# Benchtop microwave peptide synthesizer

**Who needs it and why**
- University core labs and small drug-research groups make research peptides to order. They run the machine with their own technicians and pay for repairs and lost runs.
- They want to load it in the evening and collect finished resin in the morning.

**Goals**
- Automatic solid-phase synthesis with microwave heating.
- At least 24 reagents in standard 50 mL conical tubes (33 × 3 mm thread), plus two in 250 mL GL45 glass bottles rated at 150 kPa.
- Charges of 5 to 25 mL, heated from room temperature to 90 °C within one minute.
- Any tube changed by hand, without tools.

**Limits**
- Bench space, hoses and plugs included: 650 mm wide, 600 mm deep, 850 mm high.
- No lift over 25 kg during installation.
- 230 V mains, 1,150 W.

**Connections**
- Nitrogen through 6.35 mm tube; solvents, waste and exhaust through 3.2 mm tube.
- IEC C14 mains inlets and an RJ45 network socket.

**Environment**
- Indoor laboratory, daily use with DMF and piperidine, including drips on the outside.

**Safety**
- IEC 61010-1, including microwave leakage.
- Microwaves are off before the heated chamber can be opened.
- A power failure stops the liquids and releases pressure.
- A spilled 50 mL tube must not reach the electrics.
- An internal leak of 250 mL is held inside and ends the run.

**Service**
- The customer's technician changes wear parts on the bench with hand tools.

**Volume and cost**
- 300 a year.
- A premium product: reliability and cheap repairs matter more than the lowest price.

---

## What the numbers ask for

- **Reagents.** Rows of 7, 10 and 10 give 27 tubes. With two bottles that is 27 × 50 + 2 × 250 = 1,850 mL, about 18 N on the shelves.
- **Heat.** I size for 30 mL of DMF: 28 g × 2.06 J/gK × 65 K = 3.8 kJ. A 300 W magnetron that puts half its power into the liquid needs 25 s.
- **Pressure.** The glass bottles bear 150 kPa; standard 50 mL tubes carry no pressure rating and must be pressure-tested, at 1.5 × 125 = 188 kPa. Nitrogen works at 100 kPa, with a relief valve at 125 kPa.
- **Lifting.** I estimate 36 kg in all, so the machine must part into two units.

## From 29 containers to one vessel

| Choice | Taken | Rejected | Why it loses |
|---|---|---|---|
| Moving liquid | nitrogen pressure | syringe pumps | more sliding wetted seals to replace; nitrogen is there anyway |
| Choosing a reagent | two 16-port rotary selectors | one 32-port selector | needs up to 8.6 N m; the gearbox bears 5 |
| | | a valve per reagent | 29 more coils and diaphragms that can fail |
| | | a moving needle | two long axes with trailing hoses |
| Reactor's place | under the cabinet | beside it | 516 + 362 = 878 mm wide |
| Tubes | three stepped shelves | one row | 27 × 51 = 1,377 mm wide |

The 32-port figure keeps the port spacing and the 4 mm sealing ring. The port circle grows from 48 to 96 mm, and 1 MPa on 1,200 mm² at 48 mm radius, with friction of 0.15, gives 8.6 N m.

Each shelf stands 44 mm ahead of the one below. A tube of the upper rows is unscrewed, lowered 29 mm, moved 3 mm forward and taken down past the next fascia. Six of the lowest row's seven tubes have only 87 to 90 mm under them, and the inner bottle 72 mm, so their flexible dip tubes must bend as they are tilted out.

## The selectors

The two selectors have 32 outer ports: 29 reagents, two wash outlets and one plugged spare. A groove in a PTFE rotor joins the centre port of a lapped 316 stator to one outer port.

- **Sealing.** Two disc springs, pressed from 1.85 to 1.1 mm, give about 675 N. Only raised lands touch, about 680 mm², so contact pressure is 1 MPa, eight times the relief pressure.
- **Torque needed.** At a mean radius of 22.6 mm and friction of 0.10 to 0.15: 1.5 to 2.3 N m.
- **Torque available.** 0.48 N m at 200 rpm × 10 × 0.9 = 4.3 N m, at 120°/s. Seal friction holds the position, so there is no brake.
- **Bearings.** A 51102 thrust bearing takes the springs' load and a 6802 guides the shaft. The shaft slides on the gearbox key, so the springs alone load the rotor.
- **Position.** A notched wheel and an optical fork report each port; one wide notch is home.

## Heating without letting microwaves out

A cast ring waveguide surrounds a 94 mm cavity and feeds it through five slots. Each slot is 64 mm high, just over half a wavelength (61 mm). There is no tuner to adjust or repair. The price is that coupling changes with the charge.

The PTFE vessel hangs from an aluminium collar with three lugs. The collar turns 25° and lifts out with the vessel.

- The lugs release the two interlock switches that cut the power within about 9° of turn. The gates free the lugs only after about 22°.
- The widest hole in the collar's roof is 10.2 mm, with 15 mm of parallel length: 32 × 15 / 10.2 = 47 dB when empty. Screws through the roof are PEEK, because metal there would carry microwaves out.
- The vessel's relief opens at 150 kPa. On the 34 mm bore that is 136 N, carried by a 36 × 1.5 thread.
- A 125 mm lift brings the drain elbow from 100.5 to 225.5 mm, 2.5 mm above the apron.

The magnetron loses about 180 W. At 5 L/s its air warms by 180 / (1.2 × 1,005 × 0.005) = 30 K.

## Keeping solvent away from current

The valve plate parts the cabinet: liquids with their 24 V valves in front, mains and controller behind. Below the liquids a drip tray holds about 500 × 136 × 9.4 mm = 0.6 L. Two sensor films under it detect liquid, and each shelf has another. The apron over the reactor is dished 3 mm deep, and the exposed openings in the reactor's top have 2.5 mm upstands.

Liquid valves are normally closed. The vessel's vent is normally open, and unpowered gas valves let the tubes and bottles down.

The mains switches are at the rear, so a latching stop button sits on the cap's front slope. It drops two relays in series on the controller, which cut the 24 V to the rest of the cabinet: the valves go to rest, and the probe transmitter's relay stops the microwaves. Once the button is released, the controller waits for a key.

## Pieces at 300 a year

| Pieces | Material | Process and what it asks |
|---|---|---|
| Base, pillars, dock, reactor chassis | galvanised steel DX51D, 2 mm | laser and bend; 2 mm inside radii and reliefs |
| Sides, shelves, valve plate, covers, connection panel | aluminium 5052-H32, 2 mm | laser, bent where needed |
| Cap, reactor shell and cover | PP V0 | moulded in their colours, 3 mm walls, draft; cap drilled for the stop button, cover flame-treated under the keypad |
| Tube sockets (8,100 a year) | PP | moulded, threads cut afterwards |
| Vessel, its head and foot, spill cup, bottle sockets, rotors | PTFE | turned, most also milled |
| Stators; selector shafts | stainless 316; 303 | turned, milled; stators lapped |
| Selector housings, flanges and wheels, collar, its seat, magnetron clamps | aluminium 6061-T6 | turned or milled |
| Cavity | aluminium A356 | sand cast, walls from 4 mm, 1° draft; sealing faces milled |
| Cavity lid; lock plate | 5052-H32; stainless 304 | laser cut; lid then grooved |
| Apron; drip tray | HDPE; PP | routed; thermoformed |
| Gas manifolds, holder, trap, stand block | PP | sawn, milled or turned |
| Splash guard; fascia strips | PP; PET | laser cut; guard bent hot |
| Fan duct | ABS V0 | printed |
| Circuit boards | FR4 | etched and assembled |

Three large moulds are a heavy outlay at this volume. They buy bosses, vents and curved walls in one piece.

PC-ABS would depend on its paint against DMF, with mains and 4 kV behind it, so all three are a V0 grade of PP. The moulds are cut for its greater shrinkage. PP holds glue badly even when flame-treated, so six ribbed 3 mm pins, pressed through the cover's wall, hold the keypad; its glue only seals round the cable's slot.

## Bought parts, hoses and cables

Bought: valve manifolds, regulators, motors, gearboxes, magnetron with its 1,000 W supply, a 150 W 24 V supply, fans, sensors, stop button and fittings. Most fluid joints use 1/4-28 ports, so a technician stocks few kinds. The lines at the tube and bottle sockets are 1.6 mm tube, the other lines inside 3.2 mm. Lines to the collar have slack for its turn and lift. The 4 kV leads run under the waveguide, apart from the signal leads.

## Building and repairing it

1. Join base, dock, sides and pillars.
2. Build and leak-test the valve plate on the bench, then lower it in.
3. Fit apron and shelves from the bottom up, then tray, cap with its stop button, rear cover and hatches.
4. Build the reactor separately, slide it in on its own feet and fix it with two M4 screws at the rear.

Side hatches open onto valves and selectors. Once its lines are undone, four screws free a stator and expose its rotor. Motors come out at the rear.

## Check against the brief

| Target | Verdict |
|---|---|
| 24 tubes, two bottles | met: 27 and 2; the tubes' strength at 188 kPa to be tested |
| Tubes changed by hand | upper rows met; lowest row, where the dip tube must bend, to be tested; a whole shelf loses pressure for one tube |
| 5 to 25 mL | volume met: vessel holds about 43 mL; heating 5 mL to be tested |
| 90 °C in one minute | 25 s worked; to be tested |
| 650 × 600 × 850 mm | met: 540 over the unions, leaving 55 a side for hoses; 505 deep with rear hoses, and 145 behind the cabinet for mains plugs; 749 high over the stop button |
| 25 kg lift | estimated 22 kg cabinet, 14 kg reactor; to be weighed |
| 230 V, 1,150 W | met: the magnetron draws 4 kV × 0.12 A = 480 W, the reactor's 24 V part up to 24 W and the cabinet's supply gives up to 150 W; these 654 W leave 496 W for the supplies' losses and the filament |
| Connections | met: push-in inlet for 6.35 mm tube, ten unions for 3.2 mm, two C14 inlets, one RJ45 |
| IEC 61010-1, leakage | to be tested |
| Microwaves off before opening | met: switches release within about 9° of turn, lugs come free after about 22° |
| Power failure | met for tubes, bottles and vessel by the valves' resting states; missed for the short dosing loop, which stays shut and may keep its pressure: it needs a normally open valve to waste, at the price of the dose in it. Where that valve joins the loop, and its way out with all ten unions taken, have to be worked out. Missed too for two lines that are shut at both ends, from delivery valve 5 to drain valve 5 and from gas valve 5's check valve to feed valve 5: each needs a vent of its own |
| 250 mL internal leak | tray volume met, at about 0.6 L; drip paths to be tested |
| Tube spill | to be tested |
| DMF and piperidine | wetted parts chosen for them; paint to be tested |
| Overnight running; wear parts changed on the bench | to be tested |
| Cost | not costed |

Weak spots:
- Plain PTFE rotors wear, so they are service parts.
- The outer tubes, the middle row's two over the collar and the whole top row drip outside the apron's dish. A drip edge round the front of the reactor's cover therefore stands out 3 mm and hangs 2 mm below the seam, so that a spill falls about 15 mm clear of the vents. A 2.5 mm rib across the cover's top, behind the collar, keeps it from running back over the mains inlet. This stays open until the spill test; if liquid still gets in, the dish must reach out under the outer tubes and the top row, and the collar's knob, which lies under the middle row's two, needs a drip groove on its underside.
- At full lift the drain filter's top is 1 mm below the second row's tubes, the overflow sensor stands 12 mm up between two of them, and the hose and cable above must bend aside.

The model that follows doesn't have the loop's valve or the two lines' vents yet. I won't release it before they are in it, the tubes have held 188 kPa and the table's other tests, microwave leakage among them, are passed.

design.py (build123d, millimetres) builds the pieces and their assembly, and ends with product, the parts list, where each made piece names the folder of its shop programs. Its other words: bodies: what moves as one, the first standing still; joins: how the copies of a body hold; joints: a tree, each at 0 in the pose drawn; stops: copies that meet at the end of a range; loops: pins that close a linkage; couples: gears, screws, belts and cables; followers: pushed along until they touch; cables: drawn only; order: each copy with the way it comes from, and how far; show: about six seconds of the product at work; along: threaded on before the wire is fixed; beside: lies by the product; carries: the load of its use; yearly: how many are made in a year; spec: the ratings, loads, sizes and flows of such a product; drives: what moves each axis; unit: two parts of one bought reducer or screw. Part 1 of 5:

FILE: design.py
"""Benchtop microwave peptide synthesizer: a fluidics cabinet with three tiers of reagents over a microwave reactor."""

import math
from functools import cache
from itertools import groupby

from build123d import *


UP, DOWN, RIGHT, LEFT, BACK, FRONT = (0, 0, 1), (0, 0, -1), (1, 0, 0), (-1, 0, 0), (0, 1, 0), (0, -1, 0)
STANDING, HANGING = (Align.CENTER, Align.CENTER, Align.MIN), (Align.CENTER, Align.CENTER, Align.MAX)
BOTH = (-1, 1)

# ---------------------------------------------------------------- standards
SHEET, BEND_R, RELIEF = 2, 2, 2
BEND = SHEET + BEND_R
PITCH = {3: 0.5, 4: 0.7, 5: 0.8}
LEAD_IN, LEAD_IN_ANGLE = 0.6, 30  # at the mouth of a bore that an O-ring enters
CLEAR = {3: 3.4, 4: 4.5, 5: 5.5, 8: 8.3, 12: 12.3, 16: 16.3, 20: 20.3}
CLINCH_HOLE = {3: 4.2, 4: 5.4}
STANDOFF_HOLE = {3: 4.2, 4: 7.1}
TAPPING_PILOT = 3.2
PORT_D, PORT_PITCH, PORT_CORE, PORT_THREAD, PORT_DEPTH = 6.35, 0.907, 5.45, 5.6, 7  # 1/4-28 UNF flat-bottom fluid port
NUT_LENGTH, LONG_NUT_LENGTH = 9, 25
FINE_TUBE, WIDE_TUBE = 1.6, 3.2  # 1/16 and 1/8 inch tubing
FINE_PASSAGE, WIDE_PASSAGE = 1, 2  # narrower than the tube, which butts on the port's floor
CORD, GLAND_DEPTH, GLAND_W = 1.5, 1.15, 2  # O-rings of 1.5 cord, squeezed 23%
EASY_GLAND_DEPTH = 1.3  # 13%, where a hand turns the joint
BOARD_T, BOARD_HOLE = 1.6, 3.2
FAN_SIZE, FAN_T, FAN_BOLTS, FAN_BORE = 80, 25, 71.5, 76  # 80 mm fan
INLET_CUT, INLET_BOLTS = (47.5, 27.5), 60  # IEC C14 inlet with switch and fuse
EARTH_WASHER_T, EARTH_TAG_T, EARTH_TAG_REACH = 0.5, 1.6, 10  # M4 toothed washer and ring terminals
GROMMET_HOLE, GROMMET_BORE = 14, 10

# ---------------------------------------------------------------- cabinet
HALF, PILLAR_Y, FOOT_H, BAY = 258, -8, 5, 180
INNER = HALF - SHEET
REAR = 250
BASE_Z, APRON_T, TOP_Z = 209, 12, 685  # base and apron clear the reactor by 3.5 or more
DECK_Z = BASE_Z + SHEET
WALL_Z = DECK_Z + APRON_T + 1
DRIP_EDGE = 7  # the lowest wall's foot turns back over the tray
FLANGE, FLANGE_HOLE = 24, 14
FOOT_X, FOOT_YS = 243, (10, 232)
PILLAR_MID = (PILLAR_Y + REAR) / 2
PILLAR_BOLT_X, PILLAR_BOLT_YS, PILLAR_TOP = 220, (36, 206), 56
BASE_FLANGE_Y, BASE_BOLT_YS = (148, 240), (166, 224)
STRIP_HALF, STRIP_TOP, SERVICE_Z = 233, 289, 250
# Gas and liquid pass through the sides, in front of the valve plate
SERVICE_YS = {-1: {"exhaust": 35, "bottle gas": 53, "base": 71, "solvent": 89}, 1: {"relief": 35, "vent": 53, "wash A": 71, "wash B": 89, "prime": 107, "waste": 125}}
UNION_Z, FILTER_Y = 244, 115
WASTE_LEVEL_X, NETWORK_X, LINK_X, BOND_X, EARTH_X, INLET_X = -50, 0, 50, 88, 115, 175
SIDE_EARTH, COVER_EARTH, PLATE_EARTH = (222, 310), (190, 400), (-220, 310)
HATCH_AT, HATCH, HATCH_OPENING, HATCH_BOLT_SPAN = (83, 458), (126, 392), (106, 356), (80, 374)
COVER_BOLT_ZS, COVER_FAN = (310, 485, 660), (155, 600)
TABS, CAP_REST, CAP_REAR_BOLT, CAP_FRONT_BOLT = (((-60, -30), 30), ((176, 238), 38)), (242, -45), (230, 204), (153, -146)
CHEEK, FLARE_H, FLARE_REACH = 3, 70, 52
APRON_BOW, APRON_REAR, APRON_HOLE, APRON_EDGE = (184, 133), 2, 96, 4
APRON_PAD, APRON_PAD_X = (74, 8, 3), 128
APRON_BOLTS, APRON_SINK = [(s * 166, y) for s in BOTH for y in (-14, -36)], (8.5, 3)
EAR, EAR_X, EAR_R = (106, 36), 123, 6  # the base reaches forward under the apron
DISH_DEPTH, DISH_RIM, DISH_HALF, DISH_LAND, DISH_R = 3, 12, 156, 6, 7  # holds a spilled tube
# The tray reaches from the lowest wall to the valve plate, and slides on two leak sensors that feel liquid through its floor.
TRAY, TRAY_AT, TRAY_R, TRAY_WALL, TRAY_DRAFT, TRAY_PLAY = (506, 141, 11), (9, 73), 8, 1.6, 10, 1.5
LEAK_FILM, LEAK_HEAD, LEAK_YS, SHELF_LEAK_Y, SEALANT = (504, 6, 0.5), (7, 6, 4), (22, 124), -6, 1.5
TRAY_Z = DECK_Z + LEAK_FILM[2]
# The reactor is pushed in against the dock and screwed to it
DOCK_HALF, DOCK_Y, DOCK_FOOT, DOCK_X, DOCK_BOLT_Y, DOCK_Z, DOCK_SLOT, DOCK_POST = 100, (213, 233), 143, 85, 220, 155, 12, 18
CAP_HALF, CAP_Y, CAP_Z, CAP_EAVE, CAP_TOP = 263, (-165, 256), 677, 700, 737
CAP_FLAT, CAP_HIP, CAP_WALL, CAP_DRAFT = 86, 46, 3, 1.5
BUTTON_D, BUTTON_X, BUTTON_TAIL, BUTTON_CABLE_Z = 16, 4.5, 30, 710  # the stop button reaches down between two sockets of the top row
CAP_BOSS_D, CAP_BOSS_H, CAP_PILOT, CAP_FRONT_BOSS_Z, CAP_RIB_YS, CAP_RIB = 8.4, 38, 19, 693, (-70, 45, 150), (1.8, 9)

# ---------------------------------------------------------------- tiers (origin: wall face, underside of the shelf)
SHELF_Z, TIER_RISE, TIER_STEP, SHELF_DEPTH, FASCIA_H, COVE_R = 399, 130, 44, 70, 26, 16
SLOPE = SHELF_DEPTH - TIER_STEP
SLOPE_FOOT = FASCIA_H + SHEET - TIER_RISE
TIER_BOLT_ZS = [(-20, -145), (-20, -50), (-20, -50)]
TUBE_PITCH, SOCKET_YS, BOTTLE_Y, BOTTLE_XS = 51, (-33, -41, -41), -37, (-218, -140)  # the lowest row stands back, so that the collar lifts past it
ROW = [(i - 4.5) * TUBE_PITCH for i in range(10)]
TUBE_XS = [ROW[3:], ROW, ROW]
LAMP_XS = [[*BOTTLE_XS, *ROW[3:]], ROW, ROW]
TRIM, TRIM_Z, TRIM_WINDOW, LAMP_HOLE = (486, 14, 1), 12, 6, 3
LIGHT_BOARD, LIGHT_Z, LIGHT_GAP, LIGHT_PLUG_X = (476, 18), 14, 4, TUBE_PITCH
LIGHT_BOLT_XS = [(-179, -102, 0, 102, 204), *[(-204, -102, 0, 102, 204)] * 2]
GAS_BAR, GAS_BAR_TOP, GAS_BAR_GAP = (498, 16, 26), -6, 6
GALLERY_D, GALLERY_DEPTH, GAS_PASSAGE_DEPTH, GAS_BOLT_DEPTH, GAS_BOLT_X, GAS_OFFSET, CHECK_LENGTH = 3, 10.5, 10, 21, ROW[8], 9, 18
PANEL, PANEL_R, PANEL_AT = (120, 60), 10, (138, 278)
PANEL_SOCKET, PANEL_PROBE = (-41, 12), (-9, 18)
PANEL_UNIONS = {"vent": (-9, -2), "spray": (32, -2), "drain": (-41, -20), "sample": (-9, -20), "return": (32, -20)}
# All but the round socket are elbows, and point so: their lines lie on the wall, behind the lowest row's tubes as these are drawn down.
PANEL_ANGLES = {"probe": 165, "vent": 180, "spray": 200, "drain": 180, "sample": 0, "return": 180}

# Turned pieces are lists of (diameter, z), from the bottom up.
TUBE_D, TUBE_MOUTH, TUBE_TIP, TUBE_RIM, TUBE_THREAD, TUBE_SPAN = 29, 29.5, -89, 26, (33, 3), (11.5, 21)  # 50 mL conical tube, widest at its mouth
BOTTLE_D, BOTTLE_NECK, BOTTLE_FOOT, BOTTLE_RIM, BOTTLE_THREAD, BOTTLE_TURNS = 70, 42.3, -104, 22, (45, 4), 2  # 250 mL bottle, GL45 of DIN 168
UNSCREWED = 1140  # degrees until a tube or bottle is off its thread
SOCKET_THREAD, SOCKET_SEAT, SOCKET_HEAD_D, SOCKET_NECK, SOCKET_TOP = (40, 1.5), 27.6, 34, 27, 39
SOCKET_FLAT, SOCKET_LEDGE, SOCKET_PORT_Z, SOCKET_HOLE = 10, 29, 34, 40.3
SOCKET_SPAN, SOCKET_ROOF, SOCKET_BOSS, SOCKET_DRAFT = (2.4, 11), 29.6, 9.6, 1
KEYWAYS, KEYWAY_R, KEYWAY_W, KEY_PLAY = 6, 19.1, 4.4, 0.25
SPIGOT_Z, SPIGOT_BOSS, HUB_THREAD, HUB_TAP, RISER_D = 25.2, 8.4, 8, 9.2, 3.3  # M4 seat of the dip tube
SOCKET_CORE, SKIRT, TUBE_SEAL = 30.4, (22.6, 25.7), (25, 2)  # takes mouths up to 30.2; the O-ring is stretched over the skirt
SKIRT_Z, SKIRT_LEAD, SKIRT_LEAD_ANGLE, SKIRT_EDGE = 24.6, 1.5, 18, 0.3  # lead-in of ISO 3601-2; its tip is narrower than the O-ring's bore
SOCKET_OUT = [(44, -2), (43.9, 0), (SOCKET_THREAD[0], 0), (39.75, SOCKET_SPAN[1]), (37.6, SOCKET_SPAN[1] + 1), (37, SOCKET_ROOF)]
SOCKET_IN = [(34.6, -2), (33.9, -1.5), (33.5, TUBE_SPAN[0]), (TUBE_THREAD[0], TUBE_SPAN[0]), (TUBE_THREAD[0], 22.2), (SOCKET_CORE, 22.2), (SOCKET_CORE - 0.1, SOCKET_SEAT)]
BOTTLE_SEAT, BOTTLE_HOLE, BOTTLE_BOLT, BOTTLE_SOCKET_D, BOTTLE_EAR = BOTTLE_RIM, 46, 31, 52, (72, 14)
GL45_CORE, GL45_ROOT, GL45_TIP, GL45_FLANK, GL45_SPAN = 43, 45.4, 1.7, 30, (4.5, 16)  # the nut of DIN 168; its groove runs out into a relief
GL45_CHAMFER = (BOTTLE_HOLE - GL45_CORE) / 2  # both ends of the thread run out at 45 degrees, to below its root
GL45_START, GL45_PLAY = 6, 0.15  # where the bottle's ridge begins, and how far it lies under the middle of the groove when tight
BOTTLE_SEAL, BOTTLE_GROOVE_D, BOTTLE_GROOVE = (35, 2), 36, (2.5, 1.5)  # the rim stops on the roof, with the O-ring squeezed 25% in its groove
BOTTLE_SOCKET_OUT = [(BOTTLE_EAR[0], SHEET), (BOTTLE_EAR[0], BOTTLE_EAR[1]), (BOTTLE_SOCKET_D, BOTTLE_EAR[1]), (BOTTLE_SOCKET_D, SOCKET_NECK),
                     (SOCKET_HEAD_D, SOCKET_NECK), (SOCKET_HEAD_D, SOCKET_TOP - 1), (SOCKET_HEAD_D - 2, SOCKET_TOP)]
BOTTLE_SOCKET_IN = [(BOTTLE_HOLE, SHEET), (BOTTLE_HOLE, GL45_SPAN[0] - GL45_CHAMFER), (GL45_CORE, GL45_SPAN[0]),
                    (GL45_CORE, GL45_SPAN[1] - GL45_CHAMFER), (BOTTLE_HOLE, GL45_SPAN[1]), (BOTTLE_HOLE, BOTTLE_SEAT)]

# ---------------------------------------------------------------- valve plate: liquids in front, electrics behind, all
PLATE_Y, PLATE_FOOT, PLATE_TOP, PLATE_FLANGE_FOOT, PLATE_BOLT_ZS = 140, 224, 680, 240, (260, 460, 660)
SELECTOR_XS, SELECTOR_Z, SELECTOR_HOLE = (-75, 75), 480, 55
MANIFOLD_AT = {"feed": (0, 370), "delivery": (140, 370), "drain": (155, 290), "gas": (-140, 370)}
MANIFOLD, VALVE_XS, VALVE_BOLTS = (92.5, 17, 25.4), (16, 32.8, 49.5, 66, 83.1), ((41, -4.3), (57.8, 4.3))  # five-valve inline manifold
GAS_VALVES_LENGTH, EXHAUST_X = 102, 95
BORE_Z, COIL_D, COIL_H, VALVE_SEAT, VALVE_LIFT = 10, 19, 15.5, 5, 0.5
VENT_AT, VENT_BODY, VENT_BOLT = (-90, 290), (36, 17, 20), 13
REGULATOR_AT, REGULATOR = ((-195, 370), (-195, 450)), (32, 24)
CROSS_AT, CROSS, CROSS_BOLTS, RELIEF_LENGTH = (-160, 285), (24, 24, 16), ((-8, -8), (8, 8)), 30
SENSOR_AT, SENSOR, SENSOR_BOLT = ((-27, 322), (108, 335), (130, 262)), (24, 12, 16), 8
LOOP_AT, LOOP_R = (35, 270), 36
SUPPLY_AT, SUPPLY, SUPPLY_BOLT, SUPPLY_TAP = (155, 608), (159, 97, 30), 39, 4
TRANSMITTER_AT, TRANSMITTER, TRANSMITTER_BOLT = (175, 480), (70, 44, 18), 25
CONTROLLER_AT, CONTROLLER, CONTROLLER_GAP = (-110, 608), (230, 110), 8
CONTROLLER_BOLTS = [(x, s * 50) for x in (-110, 0, 110) for s in BOTH]
CONTROLLER_PLUGS = {
    "supply": (-96, 44), "fan": (-80, 44), "light 1": (-66, 44), "light 2": (-52, 44), "light 3": (-38, 44), "network": (-18, 44), "link": (15, 44),
    "probe": (35, 44), "pressure": (50, 44), "overflow": (65, 44), "liquid 1": (82, 44), "liquid 2": (96, 44),
    "feed": (-95, -44), "delivery": (-74, -44), "drain": (-53, -44), "gas": (-32, -44), "vent": (-14, -44),
    "motor 2": (16, -44), "motor 1": (42, -44), "encoder 1": (68, -44), "encoder 2": (82, -44), "liquid 3": (96, -44),
    "vessel pressure": (102, 26), "waste level": (102, 12), "tray 1": (102, -2), "tray 2": (102, -16), "shelf 1": (102, -30), "shelf 2": (88, -30), "shelf 3": (74, -30), "stop": (-2, 44)}
GROMMET_AT = {
    **{name: (x + VALVE_XS[4], z + 36) for name, (x, z) in MANIFOLD_AT.items() if name != "drain"}, "drain": (238, 326), "vent": (-90, 332),
    "liquid 1": (-55, 322), "liquid 2": (80, 335), "liquid 3": (102, 262), "pressure": (-160, 410), "vessel pressure": (-160, 340), "tray": (-200, 246),
    "encoder 1": (-75, 544), "encoder 2": (75, 544), "lights": (0, 520), "shelves": (-225, 510), "panel": (60, 420)}
SADDLE_AT, SADDLE, SADDLE_WALL = ((0, 470), (205, 445)), (50, 8, 60), 2

# ---------------------------------------------------------------- selector (z: forward from the valve plate), all
PORTS, PORT_CIRCLE, SELECTOR_D, SELECTOR_BOLT_CIRCLE, CHAMBER_D, GEAR_RATIO = 16, 48, 76, 66, 56, 10
GEAR_PILOT, GEAR_BOLT_CIRCLE, GEAR_SHAFT, GEAR_LENGTH, MOTOR_LENGTH, MOTOR_BOLTS = 22, 28, 8, 38, 60, 31  # NEMA 17
HOUSING_Z, SEAL_Z, HEAD_Z, STATOR_Z = (5, 57), 55, 51, 68
RADIAL_Z, THRUST_Z, SPRING_Z, SPRING_H, SPRING_T, SHAFT_D, ROTOR_D = 28.5, 34, 43, 1.1, 0.8, 15, 52
SPRING_TOP = SPRING_Z + 2 * SPRING_H
JOURNAL_D = SHAFT_D - 0.03  # the shaft slides in both bearings
SPRING_GUIDE_D, SPRING_LEAD = 16, (43.4, 44.2)  # the rear spring lies behind the guide while it is free; a cone leads it in as the stator is drawn down
SET_SCREW_Z, FORK_Z, FORK_FLAT, FORK_WINDOW, FORK_BOLT, WEEP_Z, WEEP_D, KEY_HOLE = 16, 20.5, 36, (8, 13), 8.5, 50, 3, 6
DRIVE_PINS = [(17, 0), (-13, 0)]  # on unlike radii, so that the rotor goes on one way only
DRIVE_PIN_D, DRIVE_PIN_DEPTH, DRIVE_HOLE, GROOVE = 4, 3.5, 4.1, (1.5, 1)
LAND_R, SPOKE_W, LAND_H, LAND_CORNER, DRAIN_GROOVE = 22, 4.5, 0.4, 3.5, (1.5, 0.5)
KEY_W, KEY_TOP, KEY_Z, KEY_SLOT_END, SHAFT_FLAT, SHAFT_FLAT_END = 3, 5.2, (12, 22), 22.5, 7, 19  # DIN 6885 key 3 x 3
NOTCH_W, HOME_W, NOTCH_R = 2, 4, 21
SPIGOT_D = CHAMBER_D - 0.05
FLANGE_OUT = [(SELECTOR_D, 0), (SELECTOR_D, HOUSING_Z[0]), (SPIGOT_D, HOUSING_Z[0]), (SPIGOT_D, 6.5), (SPIGOT_D - 1, 7)]
FLANGE_IN = [(GEAR_PILOT + 1, 0), (GEAR_PILOT, 0.5), (GEAR_PILOT, 7)]
HOUSING_OUT = [(SELECTOR_D, HOUSING_Z[0]), (SELECTOR_D, HOUSING_Z[1])]
HOUSING_REAR = [(CHAMBER_D + 1, HOUSING_Z[0]), (CHAMBER_D, 5.5), (CHAMBER_D, 27), (21.5, 27)]
HOUSING_FRONT = [(21.5, RADIAL_Z), (24, RADIAL_Z), (24, THRUST_Z), (28, THRUST_Z), (28, 36.5), (34, 38), (34, 44.5), (CHAMBER_D, 44.5), (CHAMBER_D, 56.5), (CHAMBER_D + 1, HOUSING_Z[1])]
SHAFT_OUT = [(SHAFT_D - 1, 11), (JOURNAL_D, 11.5), (JOURNAL_D, SPRING_LEAD[0]), (SPRING_GUIDE_D, SPRING_LEAD[1]), (SPRING_GUIDE_D, SPRING_TOP), (ROTOR_D, SPRING_TOP), (ROTOR_D, HEAD_Z)]
SHAFT_IN = [(GEAR_SHAFT + 1, 11), (GEAR_SHAFT + 0.03, 11.5), (GEAR_SHAFT + 0.03, 26)]
WHEEL_OUT = [(26, 12), (26, FORK_Z - 0.5), (ROTOR_D, FORK_Z - 0.5), (ROTOR_D, FORK_Z + 0.5)]
WHEEL_IN = [(SHAFT_D + 1, 12), (SHAFT_D, 12.5), (SHAFT_D, FORK_Z + 0.5)]
ROTOR_OUT = [(ROTOR_D, HEAD_Z), (ROTOR_D, SEAL_Z)]
STATOR_OUT = [(SPIGOT_D - 1, SEAL_Z), (SPIGOT_D, SEAL_Z + 0.5), (SPIGOT_D, HOUSING_Z[1]), (SELECTOR_D, HOUSING_Z[1]), (SELECTOR_D, STATOR_Z)]

# ---------------------------------------------------------------- reactor; rows are (z, half width, reach of the bow, rear)
BOW_Y, SHELL_WALL, SEAM_Z, LIP_H = -80, 3, 160, 3
SEAM = 1  # the cover is screwed to chassis and cavity, and stands this far clear of the shell's shoulder and lip
INSIDE_R = 3  # where the walls of shell and cover meet
DRIP_REACH, DRIP_DROP, DRIP_END = 3, 2, -20  # the cover's drip edge ends in front of the pillars
RIB_R, RIB_W, RIB_Y, RIB_HALF = 50, 2, -50, 158  # the cover's rib passes behind the apron's hole and in front of the base
REAR_TAPER, REAR_CORNER = 26, 36
SHELL_ROWS = [[(8, 150, 88, 212), (18, 159, 97, 220)], [(18, 159, 97, 220), (54, 164, 110, 222)], [(54, 164, 110, 222), (88, 168, 113, 224), (122, 171, 115, 226)],
              [(122, 171, 115, 226), (128, 172, 116, 226.4), (134, 174, 118, 226.8), (140, 176.5, 121, 227.2)], [(140, 176.5, 121, 227.2), (SEAM_Z, 178, 122, 228)]]
COVER_ROWS = [[(SEAM_Z + SEAM, 178, 122, 228), (174, 177, 120.5, 227), (191, 174, 116, 224)], [(191, 174, 116, 224), (203.5, 160, 89, 212)], [(203.5, 160, 89, 212), (205, 156, 84, 208)]]
COVER_ROOM = [[(SEAM_Z - 1, 175, 119, 225), (174, 174, 117.5, 224), (189, 171, 113, 221)], [(189, 171, 113, 221), (202, 157, 85, 208)]]
FLOOR_Z, REACTOR_TOP = SHELL_ROWS[0][0][0], COVER_ROWS[-1][-1][0]
VENTS, VENT_PITCH, VENT_W, VENT_TOP, VENT_DROP, SLOT_DRAFT = 39, 9, 5.6, 53, 31, 0.6
VENT_FIELD, VENT_FIELD_AT, VENT_FIELD_DEPTH = (96, 45), (-190, 12), 1  # an ellipse as seen from the side
KEYPAD_OUTER, KEYPAD_INNER, KEYPAD_END, KEYPAD_T, KEY_XS, DISPLAY_W = (172.5, 113.5), (161.5, 92), -92, 0.8, (62, 84, 106), 70
KEYPAD_SLOT, KEYPAD_SLOT_Y = (16, 5), -180
KEYPAD_PIN_D, KEYPAD_PINS = 3, [(s * x, y) for s in BOTH for x, y in ((30, -181), (95, -164), (150, -125))]
REACTOR_FEET = [(s * x, y) for x, y in ((75, -140), (100, 185)) for s in BOTH]
CHASSIS_Z, CHASSIS_HALF, CHASSIS_Y, CHASSIS_NOSE, CHASSIS_RIM = 15, 120, (-151, 215), (84, -105), 20
BACK_HALF, BACK_NOTCH, BACK_SILL, BACK_LEG, BACK_ROW_Z, BACK_FAN_Z, BACK_X = 100, 94, 24, 30, 44, 108, 50
FRONT_WELLS, REAR_WELLS, WELL_D, WELL_WALL, WELL_DRAFT = [(s * 52, -30) for s in BOTH], [(s * 80, 198) for s in BOTH], 12, 2, 2
COVER_HOLE, UPSTAND_H, UPSTAND_WALL = 78, 2.5, 2  # upstands keep spills out of the openings
POWER_AT, POWER, POWER_BOLTS = (-73, 92), (78, 140, 100), (56, 110)
DRIVER_AT, DRIVER, DRIVER_BOLTS = (60, 142), (100, 64), (90, 54)
DRIVER_PLUGS = {"power": (-28, 23), "fan 1": (-10, 23), "fan 2": (2, 23), "link": (24, 23), "keypad": (-42, 0),
                "lock 1": (-30, -23), "lock 2": (-15, -23), "lock 3": (0, -23), "cut-out": (15, -23), "contactor": (31, -23)}
CONTACTOR_AT, CONTACTOR, CONTACTOR_BOLTS = (-12, 138), (36, 56, 50), ((0, -20), (0, 20))
HIGH_VOLTAGE_Z, HIGH_VOLTAGE_SADDLE_X = 66, 45  # the 4 kV leads run under the launcher, all others over it
DUCT_FLANGE, DUCT_WALL, DUCT_RS, DUCT_SEAL, DUCT_GAP = (82, 3), 2, (36, 5), (4, 3), 2.2  # the foam is squeezed 27%
DUCT_LANE, DUCT_UNDER_Z = (102, 112), 56  # where leads go down beside the duct, and under it

# ---------------------------------------------------------------- cavity, collar and vessel (x, y from the vessel's axis)
CAVITY_Y = -86
CAVITY_D, RING_WALL, GUIDE_D, CAST_WALL, CAST_DRAFT, CAST_FILLET = 94, 4, 182, 5, 1, 3
CAVITY_FLOOR, CAVITY_TOP, PAD_Z, LID_T, LAUNCHER_W, LAUNCHER_END = 86, 172, 77, 5, 43, 175  # WR340 waveguide
LID_TOP, CAVITY_UNDERSIDE = CAVITY_TOP + LID_T, CAVITY_FLOOR - CAST_WALL
BOSS_D, BOSS_R, END_BOSS_Y, PAD_D, PAD_FILLET = 16, 98, 183, 15, 2
BOSSES = [*[(BOSS_R * math.cos(math.radians(a)), BOSS_R * math.sin(math.radians(a))) for a in range(0, 360, 60)], (0, END_BOSS_Y)]
PADS = [BOSSES[0], BOSSES[3], BOSSES[6]]
SLOT_ANGLES, SLOT_W, SLOT_DEPTH = (15, 60, 120, 165, 270), 18, 64  # each over half a wave long
MOUNT_X, MOUNT_W, ANTENNA_Y, ANTENNA_Z, ANTENNA_HOLE = 34, 78, 150, (CAVITY_FLOOR + CAVITY_TOP) / 2, 25
MAGNETRON_FLANGE, MAGNETRON_YOKE, MAGNETRON_R = (50, 80), (80, 56, 44), 4
# The magnetron's seat is sunk to a wall under 3 thick, so that 25 of the antenna's 28 stand in the guide
MAGNETRON_X, MAGNETRON_PLAY, YOKE_WAY = 23.5, 0.2, (90, 57)
CLAMP, CLAMP_FOOT, CLAMP_BOLTS, CLAMP_GAP, CLAMP_TAP = (78, 11, 5), 44, (64, 69), 0.2, 8
CLAMP_STEP = MOUNT_X + CLAMP_GAP - MAGNETRON_X - SHEET
MOUNT_STOCK, LID_GROOVE_AT = 2, 1
SEAT_BORE, SEAT_D, SEAT_TOP, SEAT_BOLT_CIRCLE, LOCK_BOLT_CIRCLE = 56, 96, 198, 82, 87
LUGS, LUG_W, LUG_R, LUG_Z, LUG_ROOT, LUG_NOSE, TWIST, STOP_R, STOP_D = (90, 210, 330), 12, 38, (190, 197.8), 4.5, 2, -25, 34.5, 4
STOP_ANGLE = math.degrees(math.asin((LUG_W + STOP_D) / 2 / STOP_R))
STOP_ANGLES = (LUGS[0] + STOP_ANGLE, LUGS[0] + TWIST - STOP_ANGLE)
SWITCH_Z, SWITCH_R, SWITCH_TRAVEL, LOCK_BORE, LOCK_BOLT_ANGLE, GATE_W = 194, 39, 0.6, 62, 15, 16
SWITCH_ANGLES = (*LUGS[:2], LUGS[2] - 4)  # the monitor is pressed first and let go last
GASKET_Z, GASKET_GROOVE, COLLAR_D, COLLAR_NOSE, RECESS_D, ROOF_Z = 184.5, (52.4, 2.65), 55.8, 178, 49, 200
KNOB_D, KNOB_Z, KNOB_DISH, COLLAR_TOP, KNOB_TOP = 86, 209, 78, 216, 220
LUG_BAND_D = COLLAR_D + 1
SEAT_OUT = [(SEAT_D, LID_TOP), (SEAT_D, SEAT_TOP)]
SEAT_IN = [(SEAT_BORE, LID_TOP), (SEAT_BORE, 186.5), (LOCK_BORE, LUG_Z[0]), (2 * LUG_R + 1, LUG_Z[0]), (2 * LUG_R + 1, SEAT_TOP)]
COLLAR_OUT = [(52, COLLAR_NOSE), (COLLAR_D, COLLAR_NOSE + 3), (COLLAR_D, KNOB_Z), (KNOB_D, KNOB_Z), (KNOB_D, KNOB_TOP)]
CUP_OUT = [(53.5, CAVITY_FLOOR), (55.5, CAVITY_FLOOR + 1), (55.5, LID_TOP - 1)]
CUP_IN = [(50, CAVITY_FLOOR + 3), (50, LID_TOP - 1)]
VESSEL_D, VESSEL_BORE, VESSEL_THREAD, VESSEL_SPAN, VESSEL_RIM, LIFT = 40, 34, (36, 1.5), (183, 190), 192, 125  # holds 43 mL, for a charge of 30
FRIT_Z, FRIT_T, FRIT_D, FRIT_POCKET, FRIT_LEDGE, VESSEL_END = 129, 3, 24, 24.4, 21, 115
FLUTES, FLUTE_D, FLUTE_DEPTH, FLUTE_H = 6, 8, 1.5, 16
VESSEL_OUT = [(VESSEL_D, VESSEL_END), (VESSEL_D, VESSEL_RIM)]
VESSEL_FOOT, FOOT_D, FOOT_FLATS, FOOT_THREAD, FOOT_SPAN, FOOT_GLAND_Z = 109, 34, 30, (28, 1.5), (116.5, 122), 127
# Both O-rings pass clear of their thread's crests, and a cone of 25 degrees or less leads each into its bore.
FOOT_CORE, FOOT_CONE, MOUTH_CORE, MOUTH_CONE = 26.4, (123, 125.2), 34.6, (182, VESSEL_SPAN[0])
POCKET_IN = [(FOOT_CORE, FOOT_CONE[0]), (FRIT_POCKET, FOOT_CONE[1]), (FRIT_POCKET, FRIT_Z + FRIT_T), (FRIT_LEDGE, FRIT_Z + FRIT_T)]
CHAMBER_IN = [(FRIT_LEDGE, FRIT_Z + 4.1), (VESSEL_BORE, FRIT_Z + 8), (VESSEL_BORE, MOUTH_CONE[0]), (MOUTH_CORE, MOUTH_CONE[1])]
VESSEL_IN = [(FOOT_THREAD[0], VESSEL_END), (FOOT_THREAD[0], FOOT_CONE[0]), *POCKET_IN, *CHAMBER_IN, (VESSEL_THREAD[0], VESSEL_SPAN[0]), (VESSEL_THREAD[0], VESSEL_RIM)]
FOOT_RELIEF = 26
FOOT_OUT = [(FOOT_D, VESSEL_FOOT), (FOOT_D, VESSEL_END - 0.5), (FOOT_THREAD[0], VESSEL_END - 0.5), (FOOT_THREAD[0], FOOT_SPAN[1] - 1), (FOOT_RELIEF, FOOT_SPAN[1]),
            (FRIT_POCKET - 0.1, FOOT_SPAN[1] + 1), (FRIT_POCKET - 0.1, FRIT_Z - 0.4), (FRIT_POCKET - 0.5, FRIT_Z)]
FOOT_IN = [(WIDE_PASSAGE, FRIT_Z - 6.8), (18, FRIT_Z - 2), (18, FRIT_Z)]
ELBOW_DROP, ELBOW_REACH, ELBOW_SOCKET, ELBOW_STEM = 4, 12, 6, 5
FILTER_Z, DRAIN_TOP, DRAIN_BEND, DRAIN_SEAL, DRAIN_SEAL_Z, DRAIN_GLAND = (280, 314), 284, 10, (3, 1), 275.5, (4.8, 1.4)
HEAD_NOSE, HEAD_GLAND_Z, HEAD_RELIEF, HEAD_BOLTS, HEAD_TAP = 177, 180, 34, ((2, -13), (2, 13)), 10
HEAD_ROOM = (25, 9)  # froth breaks here, under the vent
HEAD_OUT = [(VESSEL_BORE - 1.1, HEAD_NOSE), (VESSEL_BORE - 0.1, HEAD_NOSE + 0.5), (VESSEL_BORE - 0.1, VESSEL_SPAN[0]), (VESSEL_THREAD[0], VESSEL_SPAN[0] + 1),
            (VESSEL_THREAD[0], VESSEL_RIM), (VESSEL_D, VESSEL_RIM), (VESSEL_D, ROOF_Z)]
TRAP_AT, PROBE_AT, SPRAY_AT, DRAIN_AT, POST_BOLTS = (10, 0), (-7, 4), (-6, -7.5), (-12, -18.5), ((-20, -4.5), (-20, 4.5))
DRAIN_HOLE, DRAIN_FUNNEL, NUT_HOLE, STEM_HOLE, SCREW_SINK, DRIVER_NOTCH = 3.4, 4.6, 8.2, 10.2, (7.5, 4.5), 4
HOLDER_X, HOLDER_Y, HOLDER_Z, POST_X, HOLDER_ROOT, HOLDER_PORT_Z, CLIP_D = (-27, 26), (-21, 13), (282, 312), -16, 6.5, 298, 10
CORNER_CUT_X, CORNER_CUT_Z, HOLDER_BEVEL = -3, 270, 4  # the unlocked holder rises past the lowest fascia
PROBE_SLOT, CLIP_SCREW_Z, CLIP_SCREW_SINK, INSERT_FLANGE = 4, 292, 14, (5.2, 1)
VENT_RISER_X, VENT_RISER_D, SENSOR_TIP_Z = 15.5, 2.4, 272  # the overflow sensor's tip lies under the vent's mouth
TRAP_D, BAND_D, BAND_Z = 26, 31, (242, 257)
BAND_BORE = 25.4  # the band is stretched over the trap
TRAP_SPIGOT, TRAP_SEAT, TRAP_STEM, TRAP_WELL, TRAP_BORE, TRAP_FLOOR, TRAP_PLAY = 22, 6, 9, 7, 16, 222, 0.2  # the stem's O-ring passes clear through the roof
TRAP_ENDS = (ROOF_Z - TRAP_WELL + TRAP_PLAY, HOLDER_Z[0] + TRAP_SEAT - 2 * TRAP_PLAY)
TRAP_GLANDS = [(TRAP_STEM, ROOF_Z - TRAP_WELL / 2), (TRAP_SPIGOT, HOLDER_Z[0] + TRAP_SEAT / 2)]
TRAP_OUT = [(TRAP_STEM - 1.1, TRAP_ENDS[0]), (TRAP_STEM - 0.1, TRAP_ENDS[0] + 0.5), (TRAP_STEM - 0.1, COLLAR_TOP), (TRAP_D, COLLAR_TOP),
            (TRAP_D, HOLDER_Z[0] - TRAP_PLAY), (TRAP_SPIGOT - 0.1, HOLDER_Z[0] - TRAP_PLAY), (TRAP_SPIGOT - 0.1, TRAP_ENDS[1] - 0.5), (TRAP_SPIGOT - 1.1, TRAP_ENDS[1])]
TRAP_IN = [(WIDE_TUBE, TRAP_ENDS[0]), (WIDE_TUBE, TRAP_FLOOR), (TRAP_BORE, TRAP_FLOOR), (TRAP_BORE, TRAP_ENDS[1])]
VESSEL_UNSCREWED = 360 * (VESSEL_RIM - HEAD_NOSE) / VESSEL_THREAD[1]
PROBE_Z, PROBE_BORE, PROBE_PULL, PROBE_SEAL, PROBE_SEAL_Z, PROBE_GLAND = (135, 256), 1.7, 90, (1.5, 1), 222, (3.3, 1.4)
# A magnet, pressed over the probe's jacket, closes a reed switch on the holder's post while the probe is down in its well.
MAGNET, MAGNET_Z, REED, REED_Z, REED_FLANGE, REED_BOLTS, REED_PILOT = (FINE_TUBE - 0.05, 3.2, 6.4), 249, (23, 6, 6), 249.5, (8, 3), ((-7, -7.5), (7, -7.5)), (2.2, 8)

# ---------------------------------------------------------------- waste filter stand
STAND_AT, STAND, STAND_FOOT, STAND_R, GUARD_T, GUARD_TOP = (204, -86), (76, 54, 30), 6, 4, 3, 77
STAND_IN, STAND_OUT, STAND_PASSAGE_Z, GUARD_BOLT_Y, GUARD_BOLT_Z, STAND_FEET = (-28, -14), (-8, -14), 22, 12, 14, (64, 42)


# ================================================================ features
def on(point, axis=UP, across=None):
    """A place whose own z points along axis."""
    return Plane(origin=point, z_dir=axis, x_dir=across or (BACK if axis[0] else RIGHT)).location


def polar(radius, angle):
    return radius * math.cos(math.radians(angle)), radius * math.sin(math.radians(angle))


def circle_of(diameter, count, start=0):
    return [polar(diameter / 2, start + k * 360 / count) for k in range(count)]


def corners(width, depth):
    return [(s * width / 2, t * depth / 2) for s in BOTH for t in BOTH]


def half_section(outside, inside=()):
    """The sketch that a round piece is revolved from; an end that inside doesn't reach is shut."""
    (_, low), (_, high) = outside[0], outside[-1]
    if not inside:
        points = [(0, low), *outside, (0, high)]
    else:
        top = [(0, high), (0, inside[-1][1])] if inside[-1][1] < high else []
        bottom = [(0, inside[0][1]), (0, low)] if inside[0][1] > low else []
        points = [*outside, *top, *inside[::-1], *bottom]
    with BuildSketch(Plane.XZ) as section:
        Polygon(*[(d / 2, z) for d, z in points], align=None)
    return section.sketch


def turned(outside, inside=()):
    with BuildPart() as piece:
        revolve(half_section(outside, inside))
    return piece.part


def fold(plane, line, radii=(), thickness=SHEET):
    """The section of bent sheet: line is one face of it, with sharp corners, and the sheet lies to its left."""
    near = [Vector(p) for p in line]
    lefts = [(b - a).normalized().rotate(Axis.Z, 90) for a, b in zip(near, near[1:])]
    far = [p + thickness * (m + n) / (1 + m.dot(n)) for p, m, n in zip(near, lefts[:1] + lefts, lefts + lefts[-1:])]
    with BuildSketch(plane) as section:
        Polygon(*near, *far[::-1], align=None)
        for k, radius in enumerate(radii or [BEND_R] * (len(near) - 2), 1):
            inside, outside = (far[k], near[k]) if lefts[k - 1].cross(lefts[k]).Z > 0 else (near[k], far[k])
            fillet(section.vertices().sort_by_distance(inside)[0], radius)
            fillet(section.vertices().sort_by_distance(outside)[0], radius + thickness)
    return section.sketch


def flange(start, end, out, up, leg):
    """A square flange whose outer corner runs from start to end, on a plate that ends one bend short of it, toward out."""
    with BuildPart() as piece:
        section = fold(Plane(start, x_dir=out, z_dir=Vector(out).cross(Vector(up))), [(-BEND - 1, 0), (0, 0), (0, leg)])
        extrude(section, amount=math.dist(start, end), dir=Vector(end) - Vector(start))
    return piece.part


def holes(plane, points, diameter, depth=SHEET):
    """Round holes that go down from plane."""
    with BuildPart() as tool:
        with BuildSketch(plane):
            with Locations(*points):
                Circle(diameter / 2)
        extrude(amount=-depth)
    return tool.part


def tapped(d, depth):
    """A blind tapped hole that goes down from the origin, drilled three pitches deeper."""
    core, floor = d - PITCH[d], -depth - 3 * PITCH[d]
    return turned([(core, floor), (core, -depth), (d, -depth), (d, 0)])


def port(passage, depth, extra=0):
    """A 1/4-28 port that goes down from the origin, and the passage in its floor; extra makes it deeper than the standard one."""
    floor, run_out = -PORT_DEPTH - extra, -PORT_THREAD - extra
    return turned([(passage, -depth), (passage, floor), (PORT_CORE, floor), (PORT_CORE, run_out), (PORT_D, run_out), (PORT_D, 0)])


def groove(root, low, high):
    """The room that an outside groove takes."""
    return turned([(2 * root, low), (2 * root, high)], [(root, low), (root, high)])


def lead_in(bore, width=LEAD_IN, angle=LEAD_IN_ANGLE):
    """The cone at the mouth of a bore that goes down from the origin."""
    return turned([(bore, -width / math.tan(math.radians(angle))), (bore + 2 * width, 0)])


def thread_turn(section, diameter, pitch):
    """One right-handed turn of a section that is drawn in the XZ plane, about z = 0."""
    with BuildPart() as turn:
        with BuildLine():
            Helix(pitch, pitch, diameter / 2)
        sweep(section, is_frenet=True)
    return turn.part


def gland(bore, z, depth=GLAND_DEPTH):
    """The groove of an O-ring that seals in a bore."""
    return groove(bore - 2 * depth, z - GLAND_W / 2, z + GLAND_W / 2)


def keyed_hole():
    """A tube socket's hole; its tabs keep the socket from turning with the tube."""
    with BuildSketch() as hole:
        Circle(SOCKET_HOLE / 2)
        with PolarLocations(KEYWAY_R + KEY_PLAY, KEYWAYS, 90):
            Rectangle(2, KEYWAY_W - 2 * KEY_PLAY, align=(Align.MIN, Align.CENTER), mode=Mode.SUBTRACT)
    return hole.sketch


def grille(pitch=7, width=4):
    """Slots over a fan, too narrow for a finger."""
    with BuildSketch() as slots:
        for k in range(-4, 5):
            with Locations((0, k * pitch)):
                SlotOverall(2 * math.sqrt((FAN_BORE / 2 - 2) ** 2 - (k * pitch) ** 2), width)
        with Locations(*corners(FAN_BOLTS, FAN_BOLTS)):
            Circle(CLEAR[4] / 2)
    return slots.sketch


def inlet_cutout():
    with BuildSketch() as cutout:
        RectangleRounded(*INLET_CUT, 1)
        with GridLocations(INLET_BOLTS, 0, 2, 1):
            Circle(CLINCH_HOLE[3] / 2)
    return cutout.sketch


def level(z):
    return Plane.XY.offset(z)


def facing_front(y):
    """Sketches on it read (x, z)."""
    return Plane.XZ.offset(-y)


def facing_right(x):
    """Sketches on it read (y, z)."""
    return Plane.YZ.offset(x)


TIERS = [Location((0, -k * TIER_STEP, SHELF_Z + k * TIER_RISE)) for k in range(3)]
TIER_BOLTS = [(tier.position.Y + FLANGE_HOLE, tier.position.Z + z) for tier, zs in zip(TIERS, TIER_BOLT_ZS) for z in zs]
BASE_BOLTS = [(y, BASE_Z + FLANGE_HOLE) for y in BASE_BOLT_YS]
PLATE_BOLTS = [(PLATE_Y + FLANGE_HOLE, z) for z in PLATE_BOLT_ZS]
PILLAR_BOLTS = [(s * PILLAR_BOLT_X, y) for s in BOTH for y in PILLAR_BOLT_YS]
DOCK_BOLTS, DOCK_POSTS = [[(s * DOCK_X, v) for s in BOTH] for v in (DOCK_BOLT_Y, DOCK_Z)]
COVER_BOLTS = [(s * (HALF - FLANGE_HOLE), z) for s in BOTH for z in COVER_BOLT_ZS]
CAP_REAR_BOLTS, CAP_FRONT_BOLTS, CAP_RESTS = [[(s * x, y) for s in BOTH] for x, y in (CAP_REAR_BOLT, CAP_FRONT_BOLT, CAP_REST)]
SELECTOR_BOLTS = circle_of(SELECTOR_BOLT_CIRCLE, 4, 45)
SELECTOR_PORTS = circle_of(PORT_CIRCLE, PORTS, 90)
GEAR_BOLTS = circle_of(GEAR_BOLT_CIRCLE, 4, 45)
SEAT_BOLTS = circle_of(SEAT_BOLT_CIRCLE, 6)
LOCK_BOLTS = circle_of(LOCK_BOLT_CIRCLE, 3, LOCK_BOLT_ANGLE)
STOP_PINS = [polar(STOP_R, a) for a in STOP_ANGLES]
PANEL_HOLES = [(PANEL_SOCKET, CLEAR[12]), *[(p, CLEAR[8]) for p in (PANEL_PROBE, *PANEL_UNIONS.values())]]


def around(centre, points):
    return [(centre[0] + x, centre[1] + y) for x, y in points]


def pair(half):
    return [(-half, 0), (half, 0)]


# ================================================================ cabinet
HATCH_BOLTS = around(HATCH_AT, corners(*HATCH_BOLT_SPAN))


@cache
def side_blank():
    """What both sides share, drawn on the right."""
    bottom, top, rear = FOOT_H + BEND, TOP_Z - BEND, REAR - SHEET - BEND
    with BuildPart() as side:
        with BuildSketch(facing_right(INNER)):
            with BuildLine():
                edge = Polyline((rear, top), (rear, bottom), (PILLAR_Y, bottom), (PILLAR_Y, WALL_Z - 1), (-CHEEK, WALL_Z + 4), (-CHEEK, SHELF_Z - FLARE_H))
                for tier in TIERS:
                    y, z = tier.position.Y, tier.position.Z
                    flare = TangentArc((y - CHEEK, z - FLARE_H), (y - FLARE_REACH, z), tangent=(0, 1))
                    above = [(y - SHELF_DEPTH, z + FASCIA_H + SHEET + CHEEK), (y - TIER_STEP - CHEEK, z + FASCIA_H + SHEET + SLOPE), (y - TIER_STEP - CHEEK, z + TIER_RISE - FLARE_H)]
                    Polyline(flare @ 1, (y - SHELF_DEPTH, z), *(above if tier is not TIERS[-1] else [(y - SHELF_DEPTH, top), edge @ 0]))
            make_face()
            for points, d in ((TIER_BOLTS + BASE_BOLTS + PLATE_BOLTS, CLEAR[4]), (HATCH_BOLTS, CLINCH_HOLE[4]), ([SIDE_EARTH], 4)):
                with Locations(*points):
                    Circle(d / 2, mode=Mode.SUBTRACT)
            with Locations(HATCH_AT):
                RectangleRounded(*HATCH_OPENING, 8, mode=Mode.SUBTRACT)
        extrude(amount=SHEET, dir=RIGHT)
        add(flange((HALF, PILLAR_Y + BEND, FOOT_H), (HALF, rear - RELIEF, FOOT_H), DOWN, LEFT, FLANGE + 2))
        add(flange((HALF, REAR - SHEET, bottom + RELIEF), (HALF, REAR - SHEET, top - RELIEF), BACK, LEFT, FLANGE))
        for ys, leg in TABS:
            add(flange(*[(HALF, y, TOP_Z) for y in ys], UP, LEFT, leg))
        add(holes(level(FOOT_H + SHEET), [(FOOT_X, y) for y in FOOT_YS], CLEAR[4]), mode=Mode.SUBTRACT)
        add(holes(level(TOP_Z), CAP_REAR_BOLTS[1:], CLEAR[4]), mode=Mode.SUBTRACT)
        add(holes(facing_front(REAR - BEND), COVER_BOLTS[3:], CLINCH_HOLE[4]), mode=Mode.SUBTRACT)
    return side.part


def union_holes(side):
    return holes(facing_right(max(side * HALF, side * INNER)), [(y, UNION_Z) for y in SERVICE_YS[side].values()], CLEAR[8])


@cache
def make_right_side():
    """The drip tray slides out through its slot."""
    with BuildPart() as side:
        add(side_blank())
        add(union_holes(1), mode=Mode.SUBTRACT)
        with BuildSketch(facing_right(INNER)):
            with Locations((TRAY_AT[1], TRAY_Z + TRAY[2] / 2)):
                RectangleRounded(TRAY[1] + 2 * TRAY_PLAY, TRAY[2] + 2 * TRAY_PLAY, TRAY_PLAY)
        extrude(amount=SHEET, mode=Mode.SUBTRACT)
    return side.part


@cache
def make_left_side():
    with BuildPart() as side:
        add(mirror(side_blank(), Plane.YZ, mode=Mode.PRIVATE))
        add([union_holes(-1), holes(facing_right(-INNER), [(FILTER_Y, UNION_Z)], CLEAR[20])], mode=Mode.SUBTRACT)
    return side.part


@cache
def make_hatch():
    """Behind it lie the valves and the selectors."""
    with BuildPart() as hatch:
        with BuildSketch():
            RectangleRounded(*HATCH, 8)
            with Locations(*corners(*HATCH_BOLT_SPAN)):
                Circle(CLEAR[4] / 2, mode=Mode.SUBTRACT)
        extrude(amount=SHEET)
    return hatch.part


@cache
def make_pillar():
    """One piece serves left and right; its origin lies under the middle of its wall toward the bay."""
    half, width, floor = (REAR - PILLAR_Y) / 2, INNER - BAY, FOOT_H + SHEET
    tab = half - BEND - 3 * RELIEF
    with BuildPart() as pillar:
        extrude(fold(level(FOOT_H), [(width, half), (0, half), (0, -half), (width, -half)]), amount=BASE_Z - FOOT_H, dir=UP)
        with BuildSketch(facing_right(0)):
            with Locations((0, BASE_Z), (0, floor)):
                Rectangle(2 * tab, 2 * BEND)
                with Locations(*pair(tab + RELIEF / 2)):
                    SlotOverall(2 * (BEND + RELIEF), RELIEF, rotation=90)
        extrude(amount=SHEET, mode=Mode.SUBTRACT)
        add(flange((0, -tab, BASE_Z), (0, tab, BASE_Z), UP, RIGHT, PILLAR_TOP))
        add(flange((0, -tab, floor), (0, tab, floor), DOWN, RIGHT, width - BEND_R))
        add(holes(level(BASE_Z), [(PILLAR_BOLT_X - BAY, y - PILLAR_MID) for y in PILLAR_BOLT_YS], CLEAR[4]), mode=Mode.SUBTRACT)
        add(holes(level(floor + SHEET), [(FOOT_X - BAY, y - PILLAR_MID) for y in FOOT_YS], CLINCH_HOLE[4]), mode=Mode.SUBTRACT)
    return pillar.part

@cache
def make_base():
    """The roof of the bay; its rear flange carries the electric connections, and the earth studs, clinched into bare metal. The pillars' studs lie flush under the tray."""
    with BuildPart() as base:
        with BuildSketch(level(BASE_Z)):
            with Locations((0, PILLAR_Y)):
                Rectangle(2 * (INNER - BEND), REAR - BEND - PILLAR_Y, align=(Align.CENTER, Align.MIN))
                with Locations(*pair(EAR_X)):
                    RectangleRounded(EAR[0], 2 * EAR[1], EAR_R)
        extrude(amount=SHEET)
        add([holes(level(DECK_Z), PILLAR_BOLTS, 4), holes(level(DECK_Z), DOCK_BOLTS, CLEAR[4])], mode=Mode.SUBTRACT)
        add(holes(level(DECK_Z), APRON_BOLTS, CLINCH_HOLE[4]), mode=Mode.SUBTRACT)
        for s in BOTH:
            add(flange(*[(s * INNER, y, BASE_Z) for y in BASE_FLANGE_Y], (s, 0, 0), UP, FLANGE))
        add(holes(facing_right(INNER), BASE_BOLTS, CLINCH_HOLE[4], 2 * INNER), mode=Mode.SUBTRACT)
        add(flange((-STRIP_HALF, REAR, BASE_Z), (STRIP_HALF, REAR, BASE_Z), BACK, UP, STRIP_TOP - BASE_Z))
        with BuildSketch(facing_front(REAR)):
            for x, d in ((WASTE_LEVEL_X, CLEAR[12]), (NETWORK_X, CLEAR[20]), (LINK_X, CLEAR[12]), (BOND_X, 4), (EARTH_X, 4)):
                with Locations((x, SERVICE_Z)):
                    Circle(d / 2)
            with Locations((INLET_X, SERVICE_Z)):
                add(inlet_cutout())
        extrude(amount=SHEET, mode=Mode.SUBTRACT)
    return base.part


@cache
def make_dock():
    """An angle under the base, which holds the reactor's collar in the middle of the apron's hole."""
    front, back = DOCK_Y
    with BuildPart() as dock:
        extrude(fold(Plane.YZ, [(back, DOCK_FOOT), (back, BASE_Z), (front, BASE_Z)]), amount=DOCK_HALF, both=True)
        add(holes(level(BASE_Z), DOCK_BOLTS, CLINCH_HOLE[4]), mode=Mode.SUBTRACT)
        with BuildSketch(facing_front(back)):
            with Locations(*DOCK_POSTS):
                SlotOverall(DOCK_SLOT, CLEAR[4], rotation=90)
        extrude(amount=SHEET, mode=Mode.SUBTRACT)
    return dock.part


def apron_outline():
    with BuildSketch() as outline:
        with Locations((0, PILLAR_Y)):
            Ellipse(*APRON_BOW)
            Rectangle(2 * HALF, 2 * HALF, align=(Align.CENTER, Align.MIN), mode=Mode.SUBTRACT)
            Rectangle(2 * INNER - 0.4, APRON_REAR - PILLAR_Y, align=(Align.CENTER, Align.MIN))
        fillet([outline.vertices().sort_by_distance((s * APRON_BOW[0], PILLAR_Y))[0] for s in BOTH], 12)
    return outline.sketch


def dish_outline():
    """The dish leaves a land round the collar's hole."""
    with BuildSketch() as outline:
        with Locations((0, PILLAR_Y)):
            Ellipse(*[reach - DISH_RIM for reach in APRON_BOW])
            Rectangle(2 * DISH_HALF, HALF, align=(Align.CENTER, Align.MAX), mode=Mode.INTERSECT)
        with Locations(Location((0, CAVITY_Y), -90)):
            Circle(APRON_HOLE / 2 + DISH_LAND, mode=Mode.SUBTRACT)
        fillet(outline.vertices(), DISH_R)
    return outline.sketch


def apron_pads():
    """Two low ribs at the apron's rear edge, under the wall."""
    with BuildSketch() as pads:
        with Locations(*around((0, APRON_REAR), pair(APRON_PAD_X))):
            RectangleRounded(*APRON_PAD[:2], 2, align=(Align.CENTER, Align.MAX))
    return pads.sketch


@cache
def make_apron():
    with BuildPart() as apron:
        extrude(apron_outline(), amount=APRON_T, dir=UP)
        fillet([e for e in apron.edges().group_by(Axis.Z)[-1] if e.center().Y < PILLAR_Y + 1], APRON_EDGE)
        extrude(level(APRON_T) * dish_outline(), amount=DISH_DEPTH, dir=DOWN, mode=Mode.SUBTRACT)
        add(holes(level(APRON_T), [(0, CAVITY_Y)], APRON_HOLE, APRON_T), mode=Mode.SUBTRACT)
        add([holes(level(APRON_T), APRON_BOLTS, CLEAR[4], APRON_T), holes(level(APRON_T), APRON_BOLTS, *APRON_SINK)], mode=Mode.SUBTRACT)
        extrude(level(APRON_T) * apron_pads(), amount=APRON_PAD[2], dir=UP)
    return apron.part


def tier(k):
    """Wall, shelf and fascia in one; above the lowest, the wall sweeps forward onto the fascia below. What runs down the lowest wall drips into the tray."""
    foot = [(0, SLOPE_FOOT + SLOPE), (-SLOPE, SLOPE_FOOT)] if k else [(0, WALL_Z - SHELF_Z + DRIP_EDGE), (DRIP_EDGE, WALL_Z - SHELF_Z)]
    top, bottom = TIER_BOLT_ZS[k][0] + 10, TIER_BOLT_ZS[k][1] - 10
    with BuildPart() as shelf:
        line = [(-SHELF_DEPTH, FASCIA_H), (-SHELF_DEPTH, 0), (0, 0), *foot]
        extrude(fold(Plane.YZ, line, [BEND_R, BEND_R, COVE_R if k else BEND_R]), amount=INNER - 0.2, both=True)
        with BuildSketch(facing_front(SHEET)):
            with Locations(*[(s * INNER, (top + bottom) / 2) for s in BOTH]):
                Rectangle(2 * BEND, top - bottom)
                with GridLocations(0, top - bottom + RELIEF, 1, 2):
                    SlotOverall(2 * (BEND + RELIEF), RELIEF)
        extrude(amount=SHEET, mode=Mode.SUBTRACT)
        for s in BOTH:
            add(flange((s * INNER, 0, bottom), (s * INNER, 0, top), (s, 0, 0), BACK, FLANGE))
        with BuildSketch():
            with Locations(*[(x, SOCKET_YS[k]) for x in TUBE_XS[k]]):
                add(keyed_hole())
        extrude(amount=SHEET, mode=Mode.SUBTRACT)
        cuts = [holes(facing_right(INNER), [(FLANGE_HOLE, z) for z in TIER_BOLT_ZS[k]], CLINCH_HOLE[4], 2 * INNER),
                holes(facing_front(-SHELF_DEPTH), [(x, TRIM_Z) for x in LAMP_XS[k]], LAMP_HOLE),
                holes(facing_front(-SHELF_DEPTH), [(x, LIGHT_Z) for x in LIGHT_BOLT_XS[k]], STANDOFF_HOLE[3]),
                holes(facing_front(0), [(s * GAS_BOLT_X, GAS_BAR_TOP - GAS_BOLT_DEPTH) for s in BOTH], STANDOFF_HOLE[4])]
        if k == 0:
            cuts += [holes(level(SHEET), [(x, BOTTLE_Y) for x in BOTTLE_XS], BOTTLE_HOLE),
                     holes(level(SHEET), [(x + s * BOTTLE_BOLT, BOTTLE_Y) for x in BOTTLE_XS for s in BOTH], CLEAR[4]),
                     *[holes(facing_front(0), around((PANEL_AT[0], PANEL_AT[1] - SHELF_Z), [p]), d) for p, d in PANEL_HOLES]]
        else:
            cuts += [holes(level(SHEET), around((0, -TIERS[-1].position.Y), CAP_FRONT_BOLTS), CLEAR[4])]
        add(cuts, mode=Mode.SUBTRACT)
    return shelf.part


@cache
def make_lower_tier():
    return tier(0)


@cache
def make_upper_tier():
    return tier(1)


def fascia_strip(k):
    with BuildPart() as strip:
        with BuildSketch():
            RectangleRounded(*TRIM[:2], 1)
            with Locations(*[(x, 0) for x in LAMP_XS[k]]):
                Circle(TRIM_WINDOW / 2, mode=Mode.SUBTRACT)
        extrude(amount=TRIM[2])
    return strip.part


@cache
def make_lower_strip():
    return fascia_strip(0)


@cache
def make_upper_strip():
    return fascia_strip(1)


@cache
def make_connection_panel():
    with BuildPart() as panel:
        with BuildSketch():
            RectangleRounded(*PANEL, PANEL_R)
            for point, d in PANEL_HOLES:
                with Locations(point):
                    Circle(d / 2, mode=Mode.SUBTRACT)
        extrude(amount=SHEET)
    return panel.part


def controller_point(x, y):
    """A point of the controller as (x, z); the board faces the rear."""
    return CONTROLLER_AT[0] - x, CONTROLLER_AT[1] + y


MANIFOLD_BOLTS = [p for at in MANIFOLD_AT.values() for p in around(at, VALVE_BOLTS)]
REAR_FIXED = [*around(VENT_AT, pair(VENT_BOLT)), *around(CROSS_AT, CROSS_BOLTS), *[p for at in SENSOR_AT for p in around(at, pair(SENSOR_BOLT))]]
SUPPLY_BOLTS, TRANSMITTER_BOLTS = around(SUPPLY_AT, pair(SUPPLY_BOLT)), around(TRANSMITTER_AT, pair(TRANSMITTER_BOLT))


@cache
def make_valve_plate():
    """Its lower edge drips into the tray; its earth stud is clinched into bare metal."""
    selectors = [(x, SELECTOR_Z) for x in SELECTOR_XS]
    with BuildPart() as plate:
        with BuildSketch(facing_front(PLATE_Y + SHEET)):
            with Locations((0, PLATE_FOOT)):
                Rectangle(2 * (INNER - BEND), PLATE_TOP - PLATE_FOOT, align=(Align.CENTER, Align.MIN))
            for points, d in [(selectors, SELECTOR_HOLE), ([p for at in selectors for p in around(at, SELECTOR_BOLTS)], CLEAR[4]), (MANIFOLD_BOLTS, CLINCH_HOLE[3]),
                              (REAR_FIXED + SUPPLY_BOLTS + TRANSMITTER_BOLTS, CLEAR[3]), (REGULATOR_AT, CLEAR[20]), ([controller_point(*p) for p in CONTROLLER_BOLTS], STANDOFF_HOLE[3]),
                              (GROMMET_AT.values(), GROMMET_HOLE), ([PLATE_EARTH], 4)]:
                with Locations(*points):
                    Circle(d / 2, mode=Mode.SUBTRACT)
        extrude(amount=SHEET)
        for s in BOTH:
            add(flange((s * INNER, PLATE_Y, PLATE_FLANGE_FOOT), (s * INNER, PLATE_Y, PLATE_TOP), (s, 0, 0), BACK, FLANGE))
        add(holes(facing_right(INNER), PLATE_BOLTS, CLINCH_HOLE[4], 2 * INNER), mode=Mode.SUBTRACT)
    return plate.part
